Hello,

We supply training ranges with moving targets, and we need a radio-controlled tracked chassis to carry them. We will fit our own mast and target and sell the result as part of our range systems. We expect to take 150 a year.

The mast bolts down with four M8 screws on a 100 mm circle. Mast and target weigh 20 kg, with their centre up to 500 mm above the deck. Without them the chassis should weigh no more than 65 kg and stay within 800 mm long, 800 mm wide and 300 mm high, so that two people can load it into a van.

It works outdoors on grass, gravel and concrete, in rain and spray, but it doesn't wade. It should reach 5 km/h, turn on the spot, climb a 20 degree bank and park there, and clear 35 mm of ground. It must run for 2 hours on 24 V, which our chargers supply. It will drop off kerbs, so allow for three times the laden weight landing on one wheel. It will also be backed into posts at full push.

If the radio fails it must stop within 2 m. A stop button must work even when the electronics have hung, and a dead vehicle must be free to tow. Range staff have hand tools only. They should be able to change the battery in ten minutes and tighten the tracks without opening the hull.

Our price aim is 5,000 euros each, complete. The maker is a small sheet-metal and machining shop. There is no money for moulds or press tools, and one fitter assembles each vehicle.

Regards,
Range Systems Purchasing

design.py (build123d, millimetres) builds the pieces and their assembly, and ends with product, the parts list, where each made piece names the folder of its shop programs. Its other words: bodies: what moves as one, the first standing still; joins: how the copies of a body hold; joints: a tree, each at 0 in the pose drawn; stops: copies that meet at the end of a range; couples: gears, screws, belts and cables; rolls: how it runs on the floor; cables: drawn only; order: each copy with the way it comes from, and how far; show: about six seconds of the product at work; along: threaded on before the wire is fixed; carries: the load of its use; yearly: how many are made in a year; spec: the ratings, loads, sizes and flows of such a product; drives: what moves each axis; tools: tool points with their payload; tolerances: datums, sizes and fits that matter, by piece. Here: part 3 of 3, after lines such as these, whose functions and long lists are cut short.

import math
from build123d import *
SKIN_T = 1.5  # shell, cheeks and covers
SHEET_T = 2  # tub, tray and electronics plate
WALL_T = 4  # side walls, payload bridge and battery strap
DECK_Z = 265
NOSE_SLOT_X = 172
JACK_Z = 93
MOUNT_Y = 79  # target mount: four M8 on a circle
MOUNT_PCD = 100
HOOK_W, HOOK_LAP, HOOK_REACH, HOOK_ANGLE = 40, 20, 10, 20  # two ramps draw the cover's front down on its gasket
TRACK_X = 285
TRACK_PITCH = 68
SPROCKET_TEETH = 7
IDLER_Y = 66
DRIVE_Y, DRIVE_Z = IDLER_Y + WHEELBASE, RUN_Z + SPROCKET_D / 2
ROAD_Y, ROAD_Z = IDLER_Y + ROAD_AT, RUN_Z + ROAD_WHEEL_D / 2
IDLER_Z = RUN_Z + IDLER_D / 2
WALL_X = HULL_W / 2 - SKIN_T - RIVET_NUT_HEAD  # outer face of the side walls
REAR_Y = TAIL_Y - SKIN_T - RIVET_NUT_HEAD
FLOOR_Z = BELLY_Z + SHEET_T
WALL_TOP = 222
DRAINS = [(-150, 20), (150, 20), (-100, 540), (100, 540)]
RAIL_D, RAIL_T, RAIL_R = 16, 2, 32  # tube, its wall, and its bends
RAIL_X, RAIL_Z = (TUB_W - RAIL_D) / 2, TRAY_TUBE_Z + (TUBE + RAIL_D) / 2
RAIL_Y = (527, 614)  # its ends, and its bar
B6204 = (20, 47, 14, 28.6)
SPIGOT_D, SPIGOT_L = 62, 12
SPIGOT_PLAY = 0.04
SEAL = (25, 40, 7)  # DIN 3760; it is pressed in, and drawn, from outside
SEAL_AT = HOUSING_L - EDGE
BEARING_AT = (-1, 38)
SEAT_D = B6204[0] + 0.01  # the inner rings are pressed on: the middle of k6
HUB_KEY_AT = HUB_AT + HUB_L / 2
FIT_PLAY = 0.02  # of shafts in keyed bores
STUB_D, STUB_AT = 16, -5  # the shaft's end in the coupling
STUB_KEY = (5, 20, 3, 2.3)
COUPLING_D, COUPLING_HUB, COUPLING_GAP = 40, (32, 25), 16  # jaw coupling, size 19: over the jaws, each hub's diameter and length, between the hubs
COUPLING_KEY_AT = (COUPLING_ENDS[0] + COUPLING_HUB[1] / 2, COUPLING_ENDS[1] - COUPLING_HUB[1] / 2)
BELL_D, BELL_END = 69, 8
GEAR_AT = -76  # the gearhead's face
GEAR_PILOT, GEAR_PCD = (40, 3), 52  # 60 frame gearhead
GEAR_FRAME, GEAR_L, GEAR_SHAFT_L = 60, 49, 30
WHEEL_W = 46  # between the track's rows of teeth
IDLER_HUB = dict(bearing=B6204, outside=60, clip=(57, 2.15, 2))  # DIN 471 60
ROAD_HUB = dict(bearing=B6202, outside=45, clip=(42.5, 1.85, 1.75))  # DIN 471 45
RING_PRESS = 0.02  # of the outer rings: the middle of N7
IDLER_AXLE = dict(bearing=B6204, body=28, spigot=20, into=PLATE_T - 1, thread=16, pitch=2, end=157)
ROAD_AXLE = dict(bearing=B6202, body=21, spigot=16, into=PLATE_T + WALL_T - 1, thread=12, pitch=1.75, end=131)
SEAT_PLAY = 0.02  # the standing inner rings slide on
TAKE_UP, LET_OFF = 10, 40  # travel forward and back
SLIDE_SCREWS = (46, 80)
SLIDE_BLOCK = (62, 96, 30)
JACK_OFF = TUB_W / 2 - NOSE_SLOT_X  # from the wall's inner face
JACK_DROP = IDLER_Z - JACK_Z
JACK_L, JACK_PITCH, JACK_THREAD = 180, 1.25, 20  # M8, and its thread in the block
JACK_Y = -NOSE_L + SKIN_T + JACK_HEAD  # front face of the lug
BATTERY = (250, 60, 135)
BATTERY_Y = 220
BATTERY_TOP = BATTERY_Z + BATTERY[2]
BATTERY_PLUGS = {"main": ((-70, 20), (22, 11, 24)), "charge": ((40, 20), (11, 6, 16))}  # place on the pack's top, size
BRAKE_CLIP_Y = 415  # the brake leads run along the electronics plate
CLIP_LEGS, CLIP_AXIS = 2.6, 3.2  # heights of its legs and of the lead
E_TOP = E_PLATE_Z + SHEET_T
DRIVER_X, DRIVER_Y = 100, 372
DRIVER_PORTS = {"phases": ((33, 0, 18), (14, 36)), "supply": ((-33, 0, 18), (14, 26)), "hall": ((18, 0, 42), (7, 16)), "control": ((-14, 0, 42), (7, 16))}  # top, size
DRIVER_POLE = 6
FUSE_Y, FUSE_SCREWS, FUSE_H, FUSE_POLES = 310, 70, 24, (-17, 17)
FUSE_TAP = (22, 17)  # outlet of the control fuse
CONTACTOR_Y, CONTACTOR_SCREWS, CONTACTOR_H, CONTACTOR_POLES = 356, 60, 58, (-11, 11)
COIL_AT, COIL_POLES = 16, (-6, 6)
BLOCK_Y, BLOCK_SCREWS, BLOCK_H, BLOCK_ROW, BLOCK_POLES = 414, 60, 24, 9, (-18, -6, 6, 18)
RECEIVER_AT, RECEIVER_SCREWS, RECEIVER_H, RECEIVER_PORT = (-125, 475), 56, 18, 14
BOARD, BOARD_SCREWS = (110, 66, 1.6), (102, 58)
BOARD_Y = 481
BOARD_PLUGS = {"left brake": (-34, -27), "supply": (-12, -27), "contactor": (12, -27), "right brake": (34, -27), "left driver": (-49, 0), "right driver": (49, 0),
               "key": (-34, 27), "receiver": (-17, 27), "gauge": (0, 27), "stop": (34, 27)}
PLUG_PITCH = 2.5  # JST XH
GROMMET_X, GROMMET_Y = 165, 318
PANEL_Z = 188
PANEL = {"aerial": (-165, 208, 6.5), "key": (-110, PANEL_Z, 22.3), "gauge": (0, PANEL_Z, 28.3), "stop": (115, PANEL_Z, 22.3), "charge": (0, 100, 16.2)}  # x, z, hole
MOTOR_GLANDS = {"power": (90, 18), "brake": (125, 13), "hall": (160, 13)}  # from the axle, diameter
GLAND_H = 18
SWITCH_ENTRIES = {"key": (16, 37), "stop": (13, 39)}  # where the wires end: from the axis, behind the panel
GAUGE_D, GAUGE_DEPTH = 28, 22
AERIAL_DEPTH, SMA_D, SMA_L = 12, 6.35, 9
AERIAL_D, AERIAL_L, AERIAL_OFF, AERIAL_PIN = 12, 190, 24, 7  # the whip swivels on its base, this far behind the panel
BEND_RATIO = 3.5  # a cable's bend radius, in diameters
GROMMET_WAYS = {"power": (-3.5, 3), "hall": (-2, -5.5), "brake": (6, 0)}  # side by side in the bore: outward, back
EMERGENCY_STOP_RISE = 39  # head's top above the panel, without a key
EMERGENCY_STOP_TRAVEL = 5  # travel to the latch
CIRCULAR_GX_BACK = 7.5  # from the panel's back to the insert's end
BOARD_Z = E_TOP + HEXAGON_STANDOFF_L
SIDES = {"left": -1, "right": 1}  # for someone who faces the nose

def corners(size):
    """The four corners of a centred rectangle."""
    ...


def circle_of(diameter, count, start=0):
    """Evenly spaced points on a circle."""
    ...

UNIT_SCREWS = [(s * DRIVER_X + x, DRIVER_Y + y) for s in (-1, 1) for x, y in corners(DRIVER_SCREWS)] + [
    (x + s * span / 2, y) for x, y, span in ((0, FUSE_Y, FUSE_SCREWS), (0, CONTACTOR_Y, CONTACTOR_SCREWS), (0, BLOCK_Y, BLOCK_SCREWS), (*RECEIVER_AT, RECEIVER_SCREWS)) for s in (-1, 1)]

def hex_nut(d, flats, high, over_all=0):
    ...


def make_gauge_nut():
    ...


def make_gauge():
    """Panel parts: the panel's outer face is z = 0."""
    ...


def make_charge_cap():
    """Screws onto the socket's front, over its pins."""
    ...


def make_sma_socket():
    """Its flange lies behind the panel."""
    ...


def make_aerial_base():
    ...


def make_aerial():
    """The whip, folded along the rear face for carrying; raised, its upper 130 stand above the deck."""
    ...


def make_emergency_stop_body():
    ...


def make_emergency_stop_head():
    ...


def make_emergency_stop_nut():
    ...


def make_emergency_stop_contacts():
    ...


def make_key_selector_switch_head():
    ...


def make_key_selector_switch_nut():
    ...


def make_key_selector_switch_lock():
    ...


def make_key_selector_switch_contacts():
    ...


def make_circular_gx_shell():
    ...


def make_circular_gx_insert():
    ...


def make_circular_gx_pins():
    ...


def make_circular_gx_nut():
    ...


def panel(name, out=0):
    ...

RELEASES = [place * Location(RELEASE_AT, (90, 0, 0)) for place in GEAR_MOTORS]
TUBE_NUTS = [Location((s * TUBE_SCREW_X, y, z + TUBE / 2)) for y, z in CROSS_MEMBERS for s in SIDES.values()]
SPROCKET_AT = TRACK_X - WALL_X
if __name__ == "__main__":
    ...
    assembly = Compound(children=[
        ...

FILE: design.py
        panel("stop") * make_emergency_stop_body(),  # Emergency stop body-1
        panel("stop") * make_emergency_stop_head(),  # Emergency stop head-1
        panel("stop") * make_emergency_stop_nut(),  # Emergency stop nut-1
        panel("stop") * make_emergency_stop_contacts(),  # Emergency stop contacts-1
        panel("key") * make_key_selector_switch_head(),  # Key switch head-1
        panel("key") * make_key_selector_switch_lock(),  # Key switch lock-1
        panel("key") * make_key_selector_switch_nut(),  # Key switch nut-1
        panel("key") * make_key_selector_switch_contacts(),  # Key switch contacts-1
        panel("gauge") * make_gauge(),  # Charge gauge-1
        panel("gauge") * make_gauge_nut(),  # Charge gauge nut-1
        panel("charge", -SHEET_T) * make_circular_gx_shell(),  # Charge socket shell-1
        panel("charge", -SHEET_T) * make_circular_gx_insert(),  # Charge socket insert-1
        panel("charge", -SHEET_T) * make_circular_gx_pins(),  # Charge socket pins-1
        panel("charge", -SHEET_T) * make_circular_gx_nut(),  # Charge socket nut-1
        panel("charge") * make_charge_cap(),  # Charge socket cap-1
        panel("aerial") * make_aerial_base(),  # Aerial base-1
        panel("aerial") * make_aerial(),  # Aerial-1
        panel("aerial") * make_sma_socket(),  # SMA socket-1
        panel("aerial") * hex_nut(SMA_D, 8, 2),  # SMA nut-1
    ])


# ---------------------------------------------------------------- product

OLIVE = "#5b6a36 paint"
# Two brakes of 12 N m stop the laden 76 kg at 0.42 g, or 0.52 g with drag. Its tail lifts at 0.51 g with the 20 kg target centred 500 above the deck, the highest that is allowed,
# so the idlers must go further forward on a longer track before release.
# Parking on 20 degrees takes 9.7 N m a side.
GEAR_MOTOR = ("right-angle planetary gear motor, 15 N m at 200 rpm, 15:1, brushless 24 V 350 W, Hall sensors, spring brake holding 12 N m at the output, "
              "with hand release, flying leads with keyed plugs")
AERIAL = "swivel whip aerial 2.4 GHz, 190 long, SMA, with a click at each quarter turn"
STOP_BUTTON = "emergency stop button 22 mm, 40 mm head, twist release, 1 NC"
KEY_SWITCH = "panel key switch 22 mm, 2 positions, maintained, 1 NO"
GAUGE = "battery gauge 24 V, five steps, 28 mm panel mount"
CHARGE_SOCKET = "GX aviation connector, 16 mm panel socket, 2 pins, 125 V, 7 A"
SMA_SOCKET = "SMA bulkhead socket with nut, for 2 mm coaxial lead"
LOCKED = ", nylon patch"  # on every fixing screw: the tread shakes the whole hull
ABOVE, BELOW, AHEAD, BEHIND = [0, 0, 1], [0, 0, -1], [0, -1, 0], [0, 1, 0]
TAIL_OUT = [0, math.sqrt(0.5), math.sqrt(0.5)]


def thread(male, d, pitch, start, end, at=(0, 0)):
    return {"male": male, "d": d, "pitch": pitch, "from": [*at, start], "to": [*at, end]}


def bought(name, finish, grams, material="steel", **more):
    return {"bought": name, "material": material, "finish": finish, "grams": grams, **more}


MADE = {
    "Shell": ("steel DC01", OLIVE), "Cheek": ("steel DC01", OLIVE), "Hatch": ("steel DC01", OLIVE), "Rear cover": ("steel DC01", OLIVE),
    "Rib": ("steel DC01", OLIVE), "Deck rib": ("steel DC01", OLIVE), "Cover hook": ("steel DC01", OLIVE),
    "Hatch gasket": ("foam", "black foam"), "Cover gasket": ("foam", "black foam"), "Wall gasket": ("foam", "black foam"),
    "Battery pad": ("foam", "black foam"), "Battery liner": ("foam", "black foam"), "Rear rail": ("mild steel S235", OLIVE),
    "Tub": ("mild steel S235", OLIVE), "Side wall": ("structural steel S355", OLIVE), "Cross member": ("mild steel S235", OLIVE), "Tension lug": ("structural steel S355", OLIVE),
    "Payload bridge": ("structural steel S355", "black paint"), "Battery tray": ("aluminium 5052-H32", "aluminium"), "Battery strap": ("structural steel S355", "zinc steel"),
    "Electronics plate": ("aluminium 5052-H32", "aluminium"), "Control board": ("FR4", "green plastic"),
    "Bearing housing": ("aluminium 6061-T6", "black anodised aluminium"), "Motor bell": ("aluminium 6061-T6", "anodised aluminium"), "Slide block": ("aluminium 6061-T6", "anodised aluminium"),
    "Drive shaft": ("steel C45", "zinc steel"), "Sprocket hub": ("steel C45", "zinc steel"),
    "Sprocket": ("PA6", "black plastic"), "Idler": ("PA6", "black plastic"), "Road wheel": ("PA6", "black plastic"),
    "Idler hub": ("aluminium 6061-T6", "black anodised aluminium"), "Road wheel hub": ("aluminium 6061-T6", "black anodised aluminium"),
    "Slide plate": ("structural steel S355", "zinc steel"), "Idler axle": ("structural steel S355", "zinc steel"),
    "Road wheel plate": ("structural steel S355", "zinc steel"), "Road wheel axle": ("structural steel S355", "zinc steel"),
    "Idler spacer": ("stainless steel 303", "stainless steel"), "Road wheel spacer": ("stainless steel 303", "stainless steel"),
}
STANDARD = {
    "Bridge screw": "ISO7380 M6x20", "Plate screw": "ISO7380 M6x20", "Cover screw": "ISO7380 M4x6", "Unit screw": "ISO7380 M4x8",
    "Board screw": "ISO7380 M3x6", "Hatch nut": "CLINCH M3", "Cover nut": "CLINCH M4", "Unit nut": "CLINCH M4", "Gearhead screw": "ISO4762 M5x16",
    "Housing screw": "ISO4762 M6x25", "Sprocket screw": "ISO4762 M6x30", "End screw": "ISO4762 M8x20", "Axle screw": "ISO4762 M8x16", "Clamp screw": "ISO4762 M8x30",
    "Set screw": "ISO4026 M6x6", "Clamp washer": "ISO7089 M8", "Axle washer": "ISO7089 M8", "Idler nut": "ISO7040 M16",
    "Road wheel nut": "ISO7040 M12", "Strap nut": "ISO7040 M6", "Clip nut": "ISO10511 M4", "Clip stud": "STUD M4x12", "Tray nut": "ISO10511 M4", "Tray stud": "STUD M4x12",
}
pieces = {name: {"folder": name.lower().replace(" ", "_"), "material": material, "finish": finish} for name, (material, finish) in MADE.items()}
pieces["Slide block"]["threads"] = [
    {"male": False, "d": 8, "pitch": JACK_PITCH, "from": [SLIDE_BLOCK[0] / 2, y, -JACK_OFF], "to": [SLIDE_BLOCK[0] / 2 - JACK_THREAD, y, -JACK_OFF]} for y in (-JACK_DROP, JACK_DROP)
] + [thread(False, 8, 1.25, 0, -SLIDE_BLOCK[2], at) for at in corners(SLIDE_SCREWS)]
pieces |= {name: {"bought": size + LOCKED, "finish": "zinc steel"} if name.endswith("screw") else {"bought": size} for name, size in STANDARD.items()}
pieces |= {
    **{f"{place} bearing {ring} ring": {"bought": f"BEARING {size} 2RS, deep groove ball bearing with two rubber seals", "material": "bearing steel 100Cr6", "finish": "steel"}
       for place, size in (("Drive", 6204), ("Idler", 6204), ("Road", 6202)) for ring in ("inner", "outer")},
    "Shell screw": {"bought": "ISO7380 M6x20" + LOCKED, "finish": "zinc steel"},
    "Hatch screw": {"bought": "ISO7380 M3x6" + LOCKED, "finish": "blackened steel"},
    "Jack screw": bought("socket cap screw M8 x 180, threaded to the head, steel 8.8", "zinc steel", 64, "zinc steel", threads=[thread(True, 8, JACK_PITCH, 0, -JACK_L)]),
    "Track": bought("rubber track 152 x 68 x 19, corded, driven by its inner teeth", "black rubber", 3400, "rubber"),
    "Rivet nut": bought("blind rivet nut M6, flat head, sheet 0.5-3, steel", "zinc steel", 4.3, "zinc steel", threads=[thread(False, 6, 1, -7.5, -14)]),
    "Wall rivet nut": bought("blind rivet nut M6, flat head, sheet 3-5.5, steel", "zinc steel", 4.7, "zinc steel", threads=[thread(False, 6, 1, -10, -16.5)]),
    "Mast nut": bought("hexagon weld nut DIN 929 M8", "black paint", 6, "mild steel S235", threads=[thread(False, 8, 1.25, -0.9, 6.5)]),
    "Battery stud": bought("weld stud M6 x 16, ISO 13918 PT, steel 4.8, copper plated", "copper plated steel", 3, "mild steel S235", threads=[thread(True, 6, 1, 2, 16)]),
    "Gearhead": bought(GEAR_MOTOR, "aluminium", 1600, "aluminium and steel", threads=[thread(False, 5, 0.8, 0, -10, at) for at in circle_of(GEAR_PCD, 4, 45)]),
    "Motor": bought(GEAR_MOTOR, "black paint", 1700, "aluminium and steel"),
    "Brake release": bought(GEAR_MOTOR, "red paint", 42, "steel C45"),
    "Gearhead shaft": bought(GEAR_MOTOR, "steel", 65, "steel C45"),
    "Coupling hub": bought("hub of a jaw coupling, size 19, bore 16 H7 with keyway, aluminium", "plain aluminium", 60, "aluminium",
                           threads=[{"male": False, "d": 6, "pitch": 1, "from": [COUPLING_HUB[0] / 2, 0, COUPLING_HUB[1] / 2], "to": [STUB_D / 2 + STUB_KEY[3], 0, COUPLING_HUB[1] / 2]}]),
    "Coupling spider": bought("spider of a jaw coupling, size 19, 64 Shore D, 21 N m, 42 N m peak", "green plastic", 12, "TPU"),
    "Coupling key": bought("parallel key DIN6885 A 5 x 5 x 20, steel C45", "bright steel", 3.7, "steel C45"),
    "Hub key": bought("parallel key DIN6885 A 6 x 6 x 25, steel C45", "bright steel", 6.7, "steel C45"),
    "Shaft seal": bought("rotary shaft seal 25 x 40 x 7, type AS, nbr", "black rubber", 12, "rubber"),
    "Seal ring": bought("inner ring IR 20 x 25 x 17, hardened and plunge ground for a shaft seal, stainless", "bright steel", 24, "stainless steel 420"),
    "Bore circlip": bought("bore circlip DIN 472 47 x 1.75, groove 49.5 x 1.85", "blackened spring steel", 6.5, "spring steel"),
    "Idler circlip": bought("shaft circlip DIN 471 60 x 2, groove 57 x 2.15", "zinc steel", 13, "spring steel"),
    "Road wheel circlip": bought("shaft circlip DIN 471 45 x 1.75, groove 42.5 x 1.85", "zinc steel", 7, "spring steel"),
    "Sprocket sleeve": bought("aluminium round spacer M6 x 20, plain, outside 12", "plain aluminium", 4.4, "aluminium"),
    "Hatch washer": bought("large or penny washer ISO7093 M4, 12 x 1, zinc steel", "zinc steel", 0.8, "mild steel"),
    "End washer": bought("shaft end washer 8.4 x 30 x 4, hardened, zinc steel", "zinc steel", 20, "steel C45"),
    "Idler washer": bought("small washer ISO7092 M16, 28 x 2.5, 300 HV, zinc steel", "zinc steel", 7.6, "steel C45"),
    "Road wheel washer": bought("small washer ISO7092 M12, 20 x 2, 300 HV, zinc steel", "zinc steel", 2.8, "steel C45"),
    "Drain valve": bought("duckbill drain grommet for a 10 mm hole, 2 mm panel, EPDM", "black rubber", 0.6, "rubber", flexible=True),
    "Sprocket washer": bought("large or penny washer ISO7093 M6, 18 x 1.6, zinc steel", "zinc steel", 2.8, "mild steel"),
    "Battery": bought("lithium battery pack 24 V 20 Ah, with 60 A protection board, thermistor, a 7.5 A fuse in its charge port and a webbing handle", "blue plastic", 3700, "PVC"),
    "Battery plug": bought("plug XT90, 90 A", "yellow plastic", 9, "PA6"),
    "Charge plug": bought("plug XT30, 15 A", "yellow plastic", 1, "PA6"),
    "Cable clip": bought("nylon P-clip 4 mm, 10 wide, M4, black", "black plastic", 0.6, "pa6", flexible=True),
    "Grommet": bought("rubber grommet for a 25 mm hole, 25 x 19, 2 mm panel", "black rubber", 3, "rubber", flexible=True),
    "Motor driver": bought("brushless motor driver 24 V, 25 A lasting, 50 A peak, settable current limits, Hall feedback, 24 V enable input", "black anodised aluminium", 380, "aluminium"),
    "Fuse box": bought("fuse box with one inlet, a MIDI fuse 60 A and a blade fuse 5 A, 58 V", "black plastic", 70, "PA6"),
    "Contactor": bought("DC contactor 100 A, coil 24 V 6 W", "grey plastic", 220, "PA6"),
    "Distribution block": bought("terminal block, 2 poles of 4 screws, 100 A", "black plastic", 90, "PA6"),
    "Receiver": bought("radio control receiver 2.4 GHz, 5 V, serial output", "black plastic", 20, "ABS"),
    "Standoff": bought("hexagon standoff M3 x 10, female-female, 5.5 across flats, brass", "brass", 1.8, "brass", threads=[thread(False, 3, 0.5, 0, 5), thread(False, 3, 0.5, 10, 5)]),

    "Emergency stop body": bought(STOP_BUTTON, "yellow plastic", 14, "pa6", threads=[thread(True, 22, 1.5, -13, -0.5)]),
    "Emergency stop head": bought(STOP_BUTTON, "red plastic", 14, "pa6"),
    "Emergency stop nut": bought(STOP_BUTTON, "grey plastic", 4, "pa6", threads=[thread(False, 22, 1.5, -8, -2)]),
    "Emergency stop contacts": bought(STOP_BUTTON, "grey plastic", 17, "pa6"),
    "Key switch head": bought(KEY_SWITCH, "black plastic", 12, "pa6", threads=[thread(True, 22, 1.5, -2, -16)]),
    "Key switch lock": bought(KEY_SWITCH, "chrome", 24, "zinc alloy"),
    "Key switch nut": bought(KEY_SWITCH, "grey plastic", 2.5, "pa6", threads=[thread(False, 22, 1.5, -2, -7)]),
    "Key switch contacts": bought(KEY_SWITCH, "grey plastic", 20, "pa6"),
    "Charge gauge": bought(GAUGE, "black plastic", 18, "ABS", threads=[thread(True, GAUGE_D, 1.5, 0, -GAUGE_DEPTH)]),
    "Charge gauge nut": bought(GAUGE, "black plastic", 3, "ABS", threads=[thread(False, GAUGE_D, 1.5, -7, -2)]),
    "Charge socket shell": bought(CHARGE_SOCKET, "nickel", 9.6, "zinc alloy, nickel plated", threads=[thread(True, 16, 1, 0, 11.5)]),
    "Charge socket insert": bought(CHARGE_SOCKET, "black plastic", 1.2, "phenolic"),
    "Charge socket pins": bought(CHARGE_SOCKET, "brass", 0.9, "brass, silver plated"),
    "Charge socket nut": bought(CHARGE_SOCKET, "nickel", 1.4, "brass, nickel plated", threads=[thread(False, 16, 1, 2, 4)]),
    "Charge socket cap": bought("screw cap M16 x 1 for a GX socket", "nickel", 7, "zinc alloy, nickel plated", threads=[thread(False, 16, 1, 3.5, 9.5)]),
    "SMA socket": bought(SMA_SOCKET, "brass", 4, "brass", threads=[thread(True, SMA_D, 0.7, -SHEET_T, SMA_L)]),
    "SMA nut": bought(SMA_SOCKET, "brass", 0.5, "brass", threads=[thread(False, SMA_D, 0.7, 0, 2)]),
    "Aerial base": bought(AERIAL, "black plastic", 6, "ABS", threads=[thread(False, SMA_D, 0.7, SMA_L - 5, SMA_L)]),
    "Aerial": bought(AERIAL, "black plastic", 16, "TPE"),
}


def numbered(name, first, last=None):
    return [f"{name}-{k}" for k in range(first, (last or first) + 1)]


def put(names, way=None, travel=40):
    """A step of assembly: the copies come from that way."""
    return {"put": names} if way is None else {"put": names, "from": way, "travel": travel}


def lower(names, *moves):
    """The copies come down into the tub, and reach their place by these moves, listed from the place outward."""
    return {"put": names, "path": [*moves, [0, 0, WALL_TOP]]}


def group(name, steps):
    return {"group": name, "steps": steps}


bodies, joins, joints, stops, couples, drives = {"hull": ["Tub-1"]}, [], [], [], [], []
welding, running_gear, drive_line, tracking = [], [], [], []
for index, (side, s) in enumerate(SIDES.items()):
    def of(name, count=1):
        """This side's copies of a piece."""
        return numbered(name, index * count + 1, (index + 1) * count)

    def one(name):
        return of(name)[0]

    def bearing(place, k):
        return [of(f"{place} bearing {ring} ring", 2)[k] for ring in ("inner", "outer")]

    out, inward = [s, 0, 0], [-s, 0, 0]
    bodies |= {
        f"{side} sprocket": [*map(one, ("Drive shaft", "Gearhead shaft", "Coupling spider", "Seal ring", "Hub key", "Sprocket hub", "End washer", "End screw", "Sprocket")), *of("Coupling hub", 2),
                             *of("Coupling key", 2), *of("Set screw", 2), *of("Drive bearing inner ring", 2), *of("Sprocket sleeve", 4), *of("Sprocket washer", 4), *of("Sprocket screw", 4)],
        f"{side} brake release": of("Brake release"),
        f"{side} slide": [*map(one, ("Slide plate", "Idler axle", "Slide block", "Idler spacer", "Idler washer", "Idler nut")),
                          *of("Clamp washer", 4), *of("Clamp screw", 4), *of("Idler bearing inner ring", 2)],
        f"{side} jack screw": of("Jack screw"),
        f"{side} idler": [*map(one, ("Idler", "Idler hub", "Idler circlip")), *of("Idler bearing outer ring", 2)],
        f"{side} road wheel": [*map(one, ("Road wheel", "Road wheel hub", "Road wheel circlip")), *of("Road bearing outer ring", 2)],
    }
    # MIG fillets on the tub and the axles, ground TIG seams on the shell
    joins += [[one("Side wall"), name, "weld"] for name in ["Tub-1", "Rear rail-1", one("Tension lug"), *numbered("Cross member", 1, 4)]]
    joins += [[one(a), one(b), "weld"] for a, b in (("Idler axle", "Slide plate"), ("Road wheel axle", "Road wheel plate"))]
    joins += [[one("Cheek"), name, "weld"] for name in ["Shell-1", *numbered("Deck rib", 1, 2)]] + [[one("Wall gasket"), one("Side wall"), "glue"]]
    joins += [[name, one("Side wall"), "crimp"] for name in of("Wall rivet nut", 2)]  # upset with a rivet nut tool
    joins += [[name, one(seat), "press"] for rings, seat in (("Drive bearing inner ring", "Drive shaft"), ("Idler bearing outer ring", "Idler hub"), ("Road bearing outer ring", "Road wheel hub")) for name in of(rings, 2)]
    for wheel in ("Idler", "Road wheel"):
        joins += [[one(wheel), one(f"{wheel} hub"), "press"], [one(f"{wheel} circlip"), one(f"{wheel} hub"), "snap"]]  # the nylon goes onto a knurl
    joins += [[one("Shaft seal"), one("Bearing housing"), "press"], [one("Bore circlip"), one("Bearing housing"), "snap"]]
    joins += [[name, one("Sprocket"), "press"] for name in of("Sprocket sleeve", 4)]
    axle = lambda y, z: {"type": "hinge", "at": [s * TRACK_X, y, z], "axis": [1, 0, 0]}
    turns = 360 / JACK_PITCH
    joints += [
        {"name": f"{side} track", "on": "hull", "moves": f"{side} sprocket", **axle(DRIVE_Y, DRIVE_Z)},
        {"name": f"{side} brake release", "type": "hinge", "on": "hull", "moves": f"{side} brake release", "at": list(RELEASES[index].position), "axis": ABOVE, "range": [0, 90],
         "holds_by": [one("Brake release"), one("Motor")]},
        {"name": f"{side} road wheel", "on": "hull", "moves": f"{side} road wheel", **axle(ROAD_Y, ROAD_Z)},
        {"name": f"{side} jack screw", "type": "hinge", "on": "hull", "moves": f"{side} jack screw", "at": [s * NOSE_SLOT_X, JACK_Y, JACK_Z], "axis": BEHIND,
         "range": [-LET_OFF * turns, TAKE_UP * turns]},
        {"name": f"{side} tension", "type": "slide", "on": "hull", "moves": f"{side} slide", "at": [s * WALL_X, IDLER_Y, IDLER_Z], "axis": AHEAD, "range": [-LET_OFF, TAKE_UP],
         "holds_by": [one("Slide plate"), one("Side wall")]},  # the four clamp screws are slackened first, and have no joints of their own
        {"name": f"{side} idler", "on": f"{side} slide", "moves": f"{side} idler", **axle(IDLER_Y, IDLER_Z)},
    ]
    stops += [{"joint": f"{side} tension", "at": at, "between": [of("Clamp screw", 4)[k], one("Side wall")]} for at, k in ((-LET_OFF, 0), (TAKE_UP, 3))]
    couples += [{"follows": f"{side} {wheel.lower()}", "drive": f"{side} track", "between": [one(wheel), one("Sprocket")], "belt": one("Track")} for wheel in ("Idler", "Road wheel")]
    couples += [{"follows": f"{side} tension", "drive": f"{side} jack screw", "ratio": 1 / turns, "between": [one("Slide block"), one("Jack screw")]}]
    # 1.1 N m rated and 2.3 peak at the motor, times 15 at 92%; 200 rpm is 1.6 m/s
    drives += [{"joint": f"{side} track", "by": [one("Motor"), one("Gearhead shaft")], "rated": 15, "peak": 30, "speed": 1200, "brake": True}]

    welding += [group(f"{side} wall", [put(of("Side wall")), put(of("Tension lug"), inward, 20)]), put([f"@{side} wall"], out, 50)]
    running_gear += [
        put(of("Wall gasket"), out, 10),
        group(f"{side} idler axle", [put(of("Slide plate")), put(of("Idler axle"), out, 20)]),
        put([f"@{side} idler axle"], out, 20), lower(of("Slide block"), [-2 * s, 0, 0]), put(of("Clamp washer", 4), out, 20), put(of("Clamp screw", 4), out, 50),
        put(of("Jack screw"), AHEAD, JACK_L + 10),
        group(f"{side} road axle", [put(of("Road wheel plate")), put(of("Road wheel axle"), out, 20)]),
        put([f"@{side} road axle"], out, 20), *[lower(of(name, 4), [-30 * s, 0, 0], [0, -25, 0]) for name in ("Axle washer", "Axle screw")],
    ]
    drive_line += [
        group(f"{side} gear motor", [
            put([*map(one, ("Gearhead", "Motor", "Gearhead shaft", "Brake release"))]), put(of("Coupling key", 2)[:1], ABOVE, 20), put(of("Motor bell"), out, 80), put(of("Gearhead screw", 4), out, 90),
            put(of("Coupling hub", 2)[:1], out, 80), put(of("Set screw", 2)[:1], ABOVE), put(of("Coupling spider"), out, 50)]),
        lower([f"@{side} gear motor"], [-2 * s, 0, 0], [0, 42, 0]),
        group(f"{side} shaft", [put(of("Drive shaft")), put(bearing("Drive", 0), inward, 60), put(bearing("Drive", 1), out, 70), put(of("Coupling key", 2)[1:], ABOVE, 20)]),
        group(f"{side} cartridge", [
            put(of("Bearing housing")), put([f"@{side} shaft"], inward, 120), put(of("Bore circlip"), inward, 50), put(of("Coupling hub", 2)[1:], inward), put(of("Set screw", 2)[1:], ABOVE, 20),
            put(of("Seal ring"), out, 60), put(of("Shaft seal"), out, 60)]),
        put([f"@{side} cartridge"], out, 60), put(of("Housing screw", 4), out),
        put(of("Hub key"), ABOVE, 20), put(of("Sprocket hub"), out), put(of("End washer"), out, 20), put(of("End screw"), out, 30),
        group(f"{side} sprocket with sleeves", [put(of("Sprocket")), put(of("Sprocket sleeve", 4), out, 60)]),
        put([f"@{side} sprocket with sleeves"], out, 70), put(of("Sprocket washer", 4), out), put(of("Sprocket screw", 4), out, 60),
    ]
    for wheel, place in (("Road wheel", "Road"), ("Idler", "Idler")):
        running_gear += [
            group(f"{side} {wheel.lower()} with bearings", [
                put(of(f"{wheel} hub")), put(of(wheel), out, 60), put(of(f"{wheel} circlip"), out, 20),
                put(bearing(place, 0), inward, 30), put(of(f"{wheel} spacer"), out, 50), put(bearing(place, 1), out, 30)]),
            put([f"@{side} {wheel.lower()} with bearings"], out, 100), put(of(f"{wheel} washer"), out, 50), put(of(f"{wheel} nut"), out, 50)]
    # With the idler drawn back the track has 80 of slack. Its inner row of teeth is lifted over the sprocket, then over the idler, which takes 60
    tracking += [put(of("Shell screw", 2), out, 30), {"put": of("Track"), "in_place": "wound"}]

joins += [[name, "Tub-1", "weld"] for name in numbered("Battery stud", 1, 2)]  # stud welds
joins += [["Rear rail-1", "Tub-1", "weld"]]
joins += [["Charge socket insert-1", "Charge socket shell-1", "press"]]  # as it is sold
joins += [[name, "Tub-1", "press"] for name in numbered("Clip stud", 1, 2) + numbered("Tray stud", 1, 2)] + [[name, "Electronics plate-1", "press"] for name in numbered("Clip stud", 3, 4)]
joins += [[name, sheet, "weld"] for sheet, names in (("Shell-1", numbered("Deck rib", 1, 2)), ("Hatch-1", numbered("Rib", 1, 2)), ("Rear cover-1", numbered("Cover hook", 1, 2))) for name in names]  # spot welds
joins += [[name, "Payload bridge-1", "weld"] for name in numbered("Mast nut", 1, 4)]  # projection welds
joins += [[f"Rivet nut-{k + 1}", f"Cross member-{k // 2 + 1}", "crimp"] for k in range(len(TUBE_NUTS))]
joins += [[name, "Shell-1", "press"] for name in numbered("Hatch nut", 1, 4) + numbered("Cover nut", 1, 3)]
joins += [[name, "Electronics plate-1", "press"] for name in numbered("Unit nut", 1, len(UNIT_SCREWS))]
joins += [["Hatch gasket-1", "Shell-1", "glue"], ["Cover gasket-1", "Shell-1", "glue"], ["Battery pad-1", "Battery strap-1", "glue"]]
joins += [[f"Battery liner-{k}", "Battery tray-1" if k < 3 else "Battery strap-1", "glue"] for k in range(1, 5)]
joins += [[name, "Shell-1", "glue"] for name in numbered("Hatch washer", 1, 4)]
joins += [["Battery plug-1", "Battery-1", "press"], ["Charge plug-1", "Battery-1", "press"]]  # their sprung contacts grip, and a hand pulls them off

bodies |= {"stop button": ["Emergency stop head-1"], "key": ["Key switch lock-1"], "aerial": ["Aerial-1"]}
joints += [
    {"name": "emergency stop", "type": "slide", "on": "hull", "moves": "stop button", "at": [PANEL["stop"][0], REAR_Y + EMERGENCY_STOP_RISE, PANEL_Z], "axis": AHEAD, "range": [0, EMERGENCY_STOP_TRAVEL]},
    {"name": "key", "type": "hinge", "on": "hull", "moves": "key", "at": [PANEL["key"][0], REAR_Y, PANEL_Z], "axis": BEHIND, "range": [-90, 0]},
    {"name": "aerial", "type": "hinge", "on": "hull", "moves": "aerial", "at": list(panel("aerial", AERIAL_OFF).position), "axis": AHEAD, "range": [0, 90], "holds_by": ["Aerial-1", "Aerial base-1"]},
]

order = [
    put(["Tub-1"]), put(numbered("Battery stud", 1, 2), ABOVE), put(numbered("Clip stud", 1, 2) + numbered("Tray stud", 1, 2), BELOW, 20), *welding,
    put(numbered("Cross member", 1, 4), ABOVE, 110), put(["Rear rail-1"], BEHIND, 50),
    put(numbered("Rivet nut", 1, len(TUBE_NUTS)), ABOVE, 20),  # the weldment is coated before this
    put(numbered("Wall rivet nut", 1, 2), [-1, 0, 0], 20), put(numbered("Wall rivet nut", 3, 4), [1, 0, 0], 20),
    put(numbered("Drain valve", 1, len(DRAINS)), BELOW, 10), put(numbered("Cable clip", 1, 2), ABOVE, 20), put(numbered("Clip nut", 1, 2), ABOVE, 20),
    lower(["Charge socket shell-1", "Charge socket insert-1", "Charge socket pins-1"], [0, -50, 0]), put(["Charge socket nut-1"], BEHIND, 20), put(["Charge socket cap-1"], BEHIND, 20),
    *running_gear, *drive_line,
    put(["Emergency stop body-1", "Emergency stop head-1"], BEHIND, 20), put(["Key switch head-1", "Key switch lock-1"], BEHIND, 30), put(["Charge gauge-1"], BEHIND, 30),
    lower(["SMA socket-1"], [0, -20, 0]), put(["SMA nut-1"], BEHIND, 20), put(["Aerial base-1", "Aerial-1"], BEHIND, 20),
    put(["Emergency stop nut-1", "Key switch nut-1", "Charge gauge nut-1"], AHEAD, 25), put(["Emergency stop contacts-1", "Key switch contacts-1"], AHEAD, 10),
    group("electronics", [
        put(["Electronics plate-1"]), put(numbered("Unit nut", 1, len(UNIT_SCREWS)), BELOW, 10), put(numbered("Clip stud", 3, 4), BELOW, 20),
        put(["Grommet-1"], [-1, 0, 0]), put(["Grommet-2"], [1, 0, 0]), put(numbered("Cable clip", 3, 4), ABOVE, 20), put(numbered("Clip nut", 3, 4), ABOVE, 20),
        put(numbered("Standoff", 1, 4), ABOVE, 10), put(numbered("Board screw", 1, 4), BELOW, 10), put(["Control board-1"], ABOVE, 10), put(numbered("Board screw", 5, 8), ABOVE, 10),
        put([*numbered("Motor driver", 1, 2), "Fuse box-1", "Contactor-1", "Distribution block-1", "Receiver-1"], ABOVE), put(numbered("Unit screw", 1, len(UNIT_SCREWS)), ABOVE, 70)]),
    put(["@electronics"], ABOVE, 100), put(numbered("Plate screw", 1, 4), ABOVE),
    group("tray", [put(["Battery tray-1"]), put(["Battery liner-1"], BEHIND, 10), put(["Battery liner-2"], AHEAD, 10)]),
    put(["@tray"], ABOVE, 180), put(numbered("Tray nut", 1, 2), ABOVE, 20), put(["Battery-1"], ABOVE, 180),
    group("strap", [put(["Battery strap-1"]), put(["Battery pad-1"], BELOW, 10), put(["Battery liner-3"], [1, 0, 0], 10), put(["Battery liner-4"], [-1, 0, 0], 10)]),
    put(["@strap"], ABOVE, 180), put(numbered("Strap nut", 1, 2), ABOVE, 20),
    group("bridge", [put(["Payload bridge-1"]), put(numbered("Mast nut", 1, 4), BELOW, 10)]), put(["@bridge"], ABOVE), put(numbered("Bridge screw", 1, 4), ABOVE),
    group("shell", [
        put(["Shell-1"]), put(numbered("Hatch nut", 1, 4), BELOW, 10), put(numbered("Cover nut", 1, 3), [-v for v in TAIL_OUT], 10), put(numbered("Deck rib", 1, 2), BELOW, 10),
        put(["Cheek-1"], [-1, 0, 0]), put(["Cheek-2"], [1, 0, 0]), put(["Hatch gasket-1", "Cover gasket-1"], ABOVE, 10), put(numbered("Hatch washer", 1, 4), ABOVE, 10)]),  # coated before its gaskets
    put(["@shell"], ABOVE, 230), *tracking,
    put(["Battery plug-1", "Charge plug-1"], ABOVE, 20),
    group("rear cover", [put(["Rear cover-1"]), put(numbered("Cover hook", 1, 2), BELOW, 10)]),
    {"put": ["@rear cover"], "path": [[0, 1.5 * HOOK_REACH, 1.5 * HOOK_REACH * math.tan(math.radians(HOOK_ANGLE))], [0, 0, 50]]}, put(numbered("Cover screw", 1, 3), TAIL_OUT, 20),
    group("hatch", [put(["Hatch-1"]), put(numbered("Rib", 1, 2), BELOW, 10)]), put(["@hatch"], ABOVE, 30), put(numbered("Hatch screw", 1, 4), ABOVE, 20),
]


def cable(d, colour, *corners):
    """A cable in the hull: straight runs from corner to corner, and a bend at each."""
    points = [Vector(c) for c in corners]
    ways = [(b - a).normalized() for a, b in zip(points, points[1:])]
    through = [(points[0], ways[0])]
    for corner, before, after in zip(points[1:], ways, ways[1:]):
        back = BEND_RATIO * d * math.tan(math.radians(before.get_angle(after)) / 2)
        through += [(corner - before * back, before), (corner + after * back, after)]
    through += [(points[-1], ways[-1])]
    return {"d": d, "finish": f"{colour} rubber", "through": [["hull", [round(v, 2) for v in at], [round(v, 3) for v in way]] for at, way in through]}


def arch(start, z, *on):
    """Corners that rise from a terminal to the height z, run level through plan points, and drop onto the last point."""
    return [start, *[(p[0], p[1], z) for p in (start, *on)], on[-1]]


def plug(name, pole=0):
    """A plug of the control board, or a pole so many half pitches from its middle."""
    x, y = BOARD_PLUGS[name]
    return x + pole * PLUG_PITCH / 2, BOARD_Y + y, BOARD_Z + BOARD[2]


def port(s, name, pole=0):
    x, y, z = DRIVER_PORTS[name][0]
    return s * (DRIVER_X + x), DRIVER_Y + pole * DRIVER_POLE, E_TOP + z


def battery_plug(name, pole=0):
    (x, y), size = BATTERY_PLUGS[name]
    return x + pole * size[0] / 4, BATTERY_Y + y, BATTERY_TOP + size[2]


fuse = [(x, FUSE_Y, E_TOP + FUSE_H) for x in FUSE_POLES]
studs = [(x, CONTACTOR_Y, E_TOP + CONTACTOR_H) for x in CONTACTOR_POLES]
coil = [(x, CONTACTOR_Y + COIL_AT, E_TOP + CONTACTOR_H) for x in COIL_POLES]
plus, minus = ([(x, BLOCK_Y + row, E_TOP + BLOCK_H) for x in BLOCK_POLES] for row in (-BLOCK_ROW, BLOCK_ROW))
tap = (FUSE_TAP[0], FUSE_Y + FUSE_TAP[1], E_TOP + FUSE_H)
lead_z, brake_z = FLOOR_Z + CLIP_AXIS, E_TOP + CLIP_AXIS
gap_y, riser_y = BATTERY_Y + BATTERY[1] / 2 + 13, REAR_Y - 35
(aerial_x, aerial_z, _), charge_z = PANEL["aerial"], PANEL["charge"][1]

# Supply rails
#   Pack, 24 V, 60 A: battery plug, 60 A main fuse, contactor, distribution block, both motor drivers; 6 mm2 throughout.
#     Each driver is set to draw 25 A at most, and to 36 A in the phases, which gives the peak torque; with the control rail that is 53 A.
#   Control, 24 V, 3 A: from the fuse box's 5 A fuse to the control board's own, then through the key switch; it feeds the gauge, the 5 V converter and the precharge.
#   Precharge, 24 V, 2 A: the board switches the control rail through 15 ohms onto the distribution block, and reads the block's voltage on the same wire.
#     It closes the contactor only when the drivers' capacitors are within 2.5 V of the pack. If the block stays live with both off, the contactor has welded, and the brakes stay on.
#   Stop, 24 V, 1.2 A: the control rail through the emergency stop's closed contact; it feeds both drivers' enable inputs and, each switched by the board, the contactor's coil and both brakes.
#     Pressing the stop disables the drivers, so that they neither drive nor feed back, drops the contactor, and lets the spring brakes close.
#   Logic, 5 V, 1 A: the board's converter; it feeds the controller and, through the receiver's lead, the receiver.
#   Charge, 29 V, 5 A: from the capped rear socket to the pack's fused charge port.
# Each motor has three flying leads, which pass its grommet and plug in on top of the electronics plate: phases (3 x 2.5 mm2) and Hall sensors at its driver, brake at the control board.
# Each driver takes enable, speed and direction from the control board, and returns its speed pulses, on one five-core cable.
# The controller changes speed at 1.2 m/s2 at most. After 0.5 s without a radio signal it slows at that rate, and only then sets the brakes. Its firmware is left out
# The cables' ring lugs, terminal boots, ferrules and plugs, and the 3 A fuse at the block's end of the precharge wire, are not drawn
cables = [
    cable(5.5, "red", *arch(battery_plug("main", 1), 234, (fuse[0][0], battery_plug("main")[1]), fuse[0])),
    cable(5.5, "red", *arch(fuse[1], 234, studs[1])),
    cable(5.5, "red", *arch(studs[0], 234, plus[1])),
    cable(5.5, "black", *arch(battery_plug("main", -1), 234, (-50, minus[1][1]), minus[1])),
    cable(2, "red", *arch(tap, 208, (30, CONTACTOR_Y), (30, BLOCK_Y + 22), plug("supply", -2))),
    cable(2, "black", *arch(minus[2], 190, plug("supply"))),
    cable(2, "orange", *arch(plus[2], 196, plug("supply", 2))),
    cable(2, "red", *arch(coil[0], 221, plug("contactor", -1))),
    cable(2, "blue", *arch(coil[1], 221, plug("contactor", 1))),
    *[cable(1.4, colour, *arch((RECEIVER_AT[0] + RECEIVER_PORT, RECEIVER_AT[1] - k * PLUG_PITCH, E_TOP + RECEIVER_H), 200 + 2 * k, plug("receiver", 2 * k))) for k, colour in ((-1, "black"), (0, "red"), (1, "white"))],
    cable(2, "black", *arch((RECEIVER_AT[0] - RECEIVER_PORT, RECEIVER_AT[1], E_TOP + RECEIVER_H), aerial_z, (aerial_x, riser_y), (aerial_x, REAR_Y - AERIAL_DEPTH))[:-1]),
    *[cable(2, colour, (plug("gauge", k)[0], REAR_Y - GAUGE_DEPTH, PANEL_Z), (*plug("gauge", k)[:2], PANEL_Z), plug("gauge", k)) for k, colour in ((-1, "red"), (1, "black"))],
    cable(4, "black", *arch(battery_plug("charge"), 220, (0, gap_y, lead_z)), (0, riser_y, lead_z), (0, riser_y, charge_z), (0, REAR_Y - SHEET_T - CIRCULAR_GX_BACK, charge_z)),
]
for switch, (half, depth) in SWITCH_ENTRIES.items():
    x, y = PANEL[switch][0], REAR_Y - depth
    s = math.copysign(1, x)
    near, far, loop_x = plug(switch, -s), plug(switch, s), x + s * 32
    cables += [
        cable(2, "red", (x - s * half, y, PANEL_Z), (near[0], y, PANEL_Z), (*near[:2], PANEL_Z), near),
        cable(2, "red", (x + s * half, y, PANEL_Z), (loop_x, y, PANEL_Z), (loop_x, far[1], PANEL_Z), (*far[:2], PANEL_Z), far),
    ]
for side, s in SIDES.items():
    end = 0 if s < 0 else -1
    glands = {name: (s * (WALL_X + GEAR_AT - GEAR_L + GLAND_H), DRIVE_Y - at, DRIVE_Z) for name, (at, _) in MOTOR_GLANDS.items()}
    ways = {name: (s * (GROMMET_X + dx), GROMMET_Y + dy, DRIVE_Z) for name, (dx, dy) in GROMMET_WAYS.items()}
    brake = plug(f"{side} brake")
    x, y = ways["brake"][0], brake[1]
    leave = lambda name: [glands[name], (s * 125, *glands[name][1:])]
    cables += [
        cable(5.5, "red", *arch(plus[end], 198, port(s, "supply", -1))),
        cable(5.5, "black", *arch(minus[end], 198, port(s, "supply", 1))),
        cable(8, "black", *leave("power"), *arch(ways["power"], 203, port(s, "phases"))),
        cable(5, "grey", *leave("hall"), *arch(ways["hall"], 226, port(s, "hall"))),
        cable(4, "black", glands["brake"], ways["brake"], (x, GROMMET_Y, 186), (x, GROMMET_Y + 28, 186), (x, BRAKE_CLIP_Y - 40, brake_z), (x, y, brake_z),
              (s * 105, y, brake_z), (s * 70, y, 192), (brake[0], y, 192), brake),
        cable(4, "grey", *arch(port(s, "control"), 212, plug(f"{side} driver"))),
    ]


def run(distance, steer, seconds):
    degrees = 360 / (SPROCKET_TEETH * TRACK_PITCH)
    return {"move": {"roll": distance, **{f"{side} track": round((distance + s * steer) * degrees) for side, s in SIDES.items()}}, "seconds": seconds}


def fits(*features):
    """A piece's round faces that are held closer than the rest: diameter, place on the axis, band, roughness."""
    return {"general": "ISO 2768-mK", "features": [{"at": [0, d / 2, at], "size": size, "ra": ra} for d, at, size, ra in features]}


product = {
    "name": "Tracked mobile target chassis",
    "yearly": 150,
    "pieces": pieces,
    "bodies": bodies,
    "joins": joins,
    "joints": joints,
    "stops": stops,
    "couples": couples,
    "drives": drives,
    "rolls": {"along": AHEAD, "wheels": []},
    "tools": [{"on": "Payload bridge-1", "at": [0, MOUNT_Y, DECK_Z - SKIN_T], "payload_kg": 20}],
    "carries": [{"on": ["Payload bridge-1"], "newtons": 200}],
    "cables": cables,
    "order": order,
    "show": [{"move": {"aerial": 90}, "seconds": 0.5}, run(1000, 0, 2), run(1000, 190, 1), run(1000, 0, 1), run(0, 0, 2)],
    "tolerances": {
        "Drive shaft": fits(*[(SEAT_D, at + B6204[2] / 2, "js6", 0.4) for at in BEARING_AT], (B6204[0] - FIT_PLAY, HUB_KEY_AT, "js7", 0.8), (STUB_D - FIT_PLAY, COUPLING_KEY_AT[1], "js7", 0.8)),
        "Sprocket hub": fits((B6204[0], HUB_KEY_AT, "H7", 0.8)),
        "Bearing housing": fits((B6204[1], BEARING_AT[0] + B6204[2] / 2, "H7", 0.8), (SPIGOT_D - SPIGOT_PLAY, -SPIGOT_L / 2, "js7", 1.6), (SEAL[1], SEAL_AT - SEAL[2] / 2, "H8", 1.6)),
        "Motor bell": fits((SPIGOT_D, -(SPIGOT_L + WALL_T) / 2, "H7", 1.6), (GEAR_PILOT[0] + SPIGOT_PLAY, GEAR_AT + BELL_END / 2, "JS7", 1.6)),
        **{name: fits(*[(hub["bearing"][1] - RING_PRESS, s * (WHEEL_W - hub["bearing"][2]) / 2, "JS7", 0.8) for s in (-1, 1)])
           for name, hub in (("Idler hub", IDLER_HUB), ("Road wheel hub", ROAD_HUB))},
        **{name: fits((axle["bearing"][0] - SEAT_PLAY, SPROCKET_AT, [-0.008, 0.008], 0.8)) for name, axle in (("Idler axle", IDLER_AXLE), ("Road wheel axle", ROAD_AXLE))},  # masked in plating
    },
    "spec": {
        "grams": 56000,
        "size": [722, 727, 269], "use": "vehicle, outdoor",
        "volts": 24, "watts": 700, "run_hours": 2,  # the motors' rating; on level ground it draws about 190 W
        "mates": [["Shell-1", f"PCD {MOUNT_PCD}"]],
        "loads": [{"joint": f"{side} track", "newton_metres": 30} for side in SIDES]
        + [{"on": name, "newtons": 800, "way": BEHIND} for name in numbered("Idler", 1, 2)]  # both runs of a track at peak torque
        + [{"on": "Rear rail-1", "newtons": 800, "way": AHEAD, "at": [0, RAIL_Y[1] + RAIL_D / 2, RAIL_Z]}]  # reversing into a post at peak torque
        + [{"on": name, "newtons": 2200, "way": ABOVE} for name in ("Idler-1", "Road wheel-1", "Sprocket-1")],  # the laden vehicle lands on one wheel at 3 g
    },
}
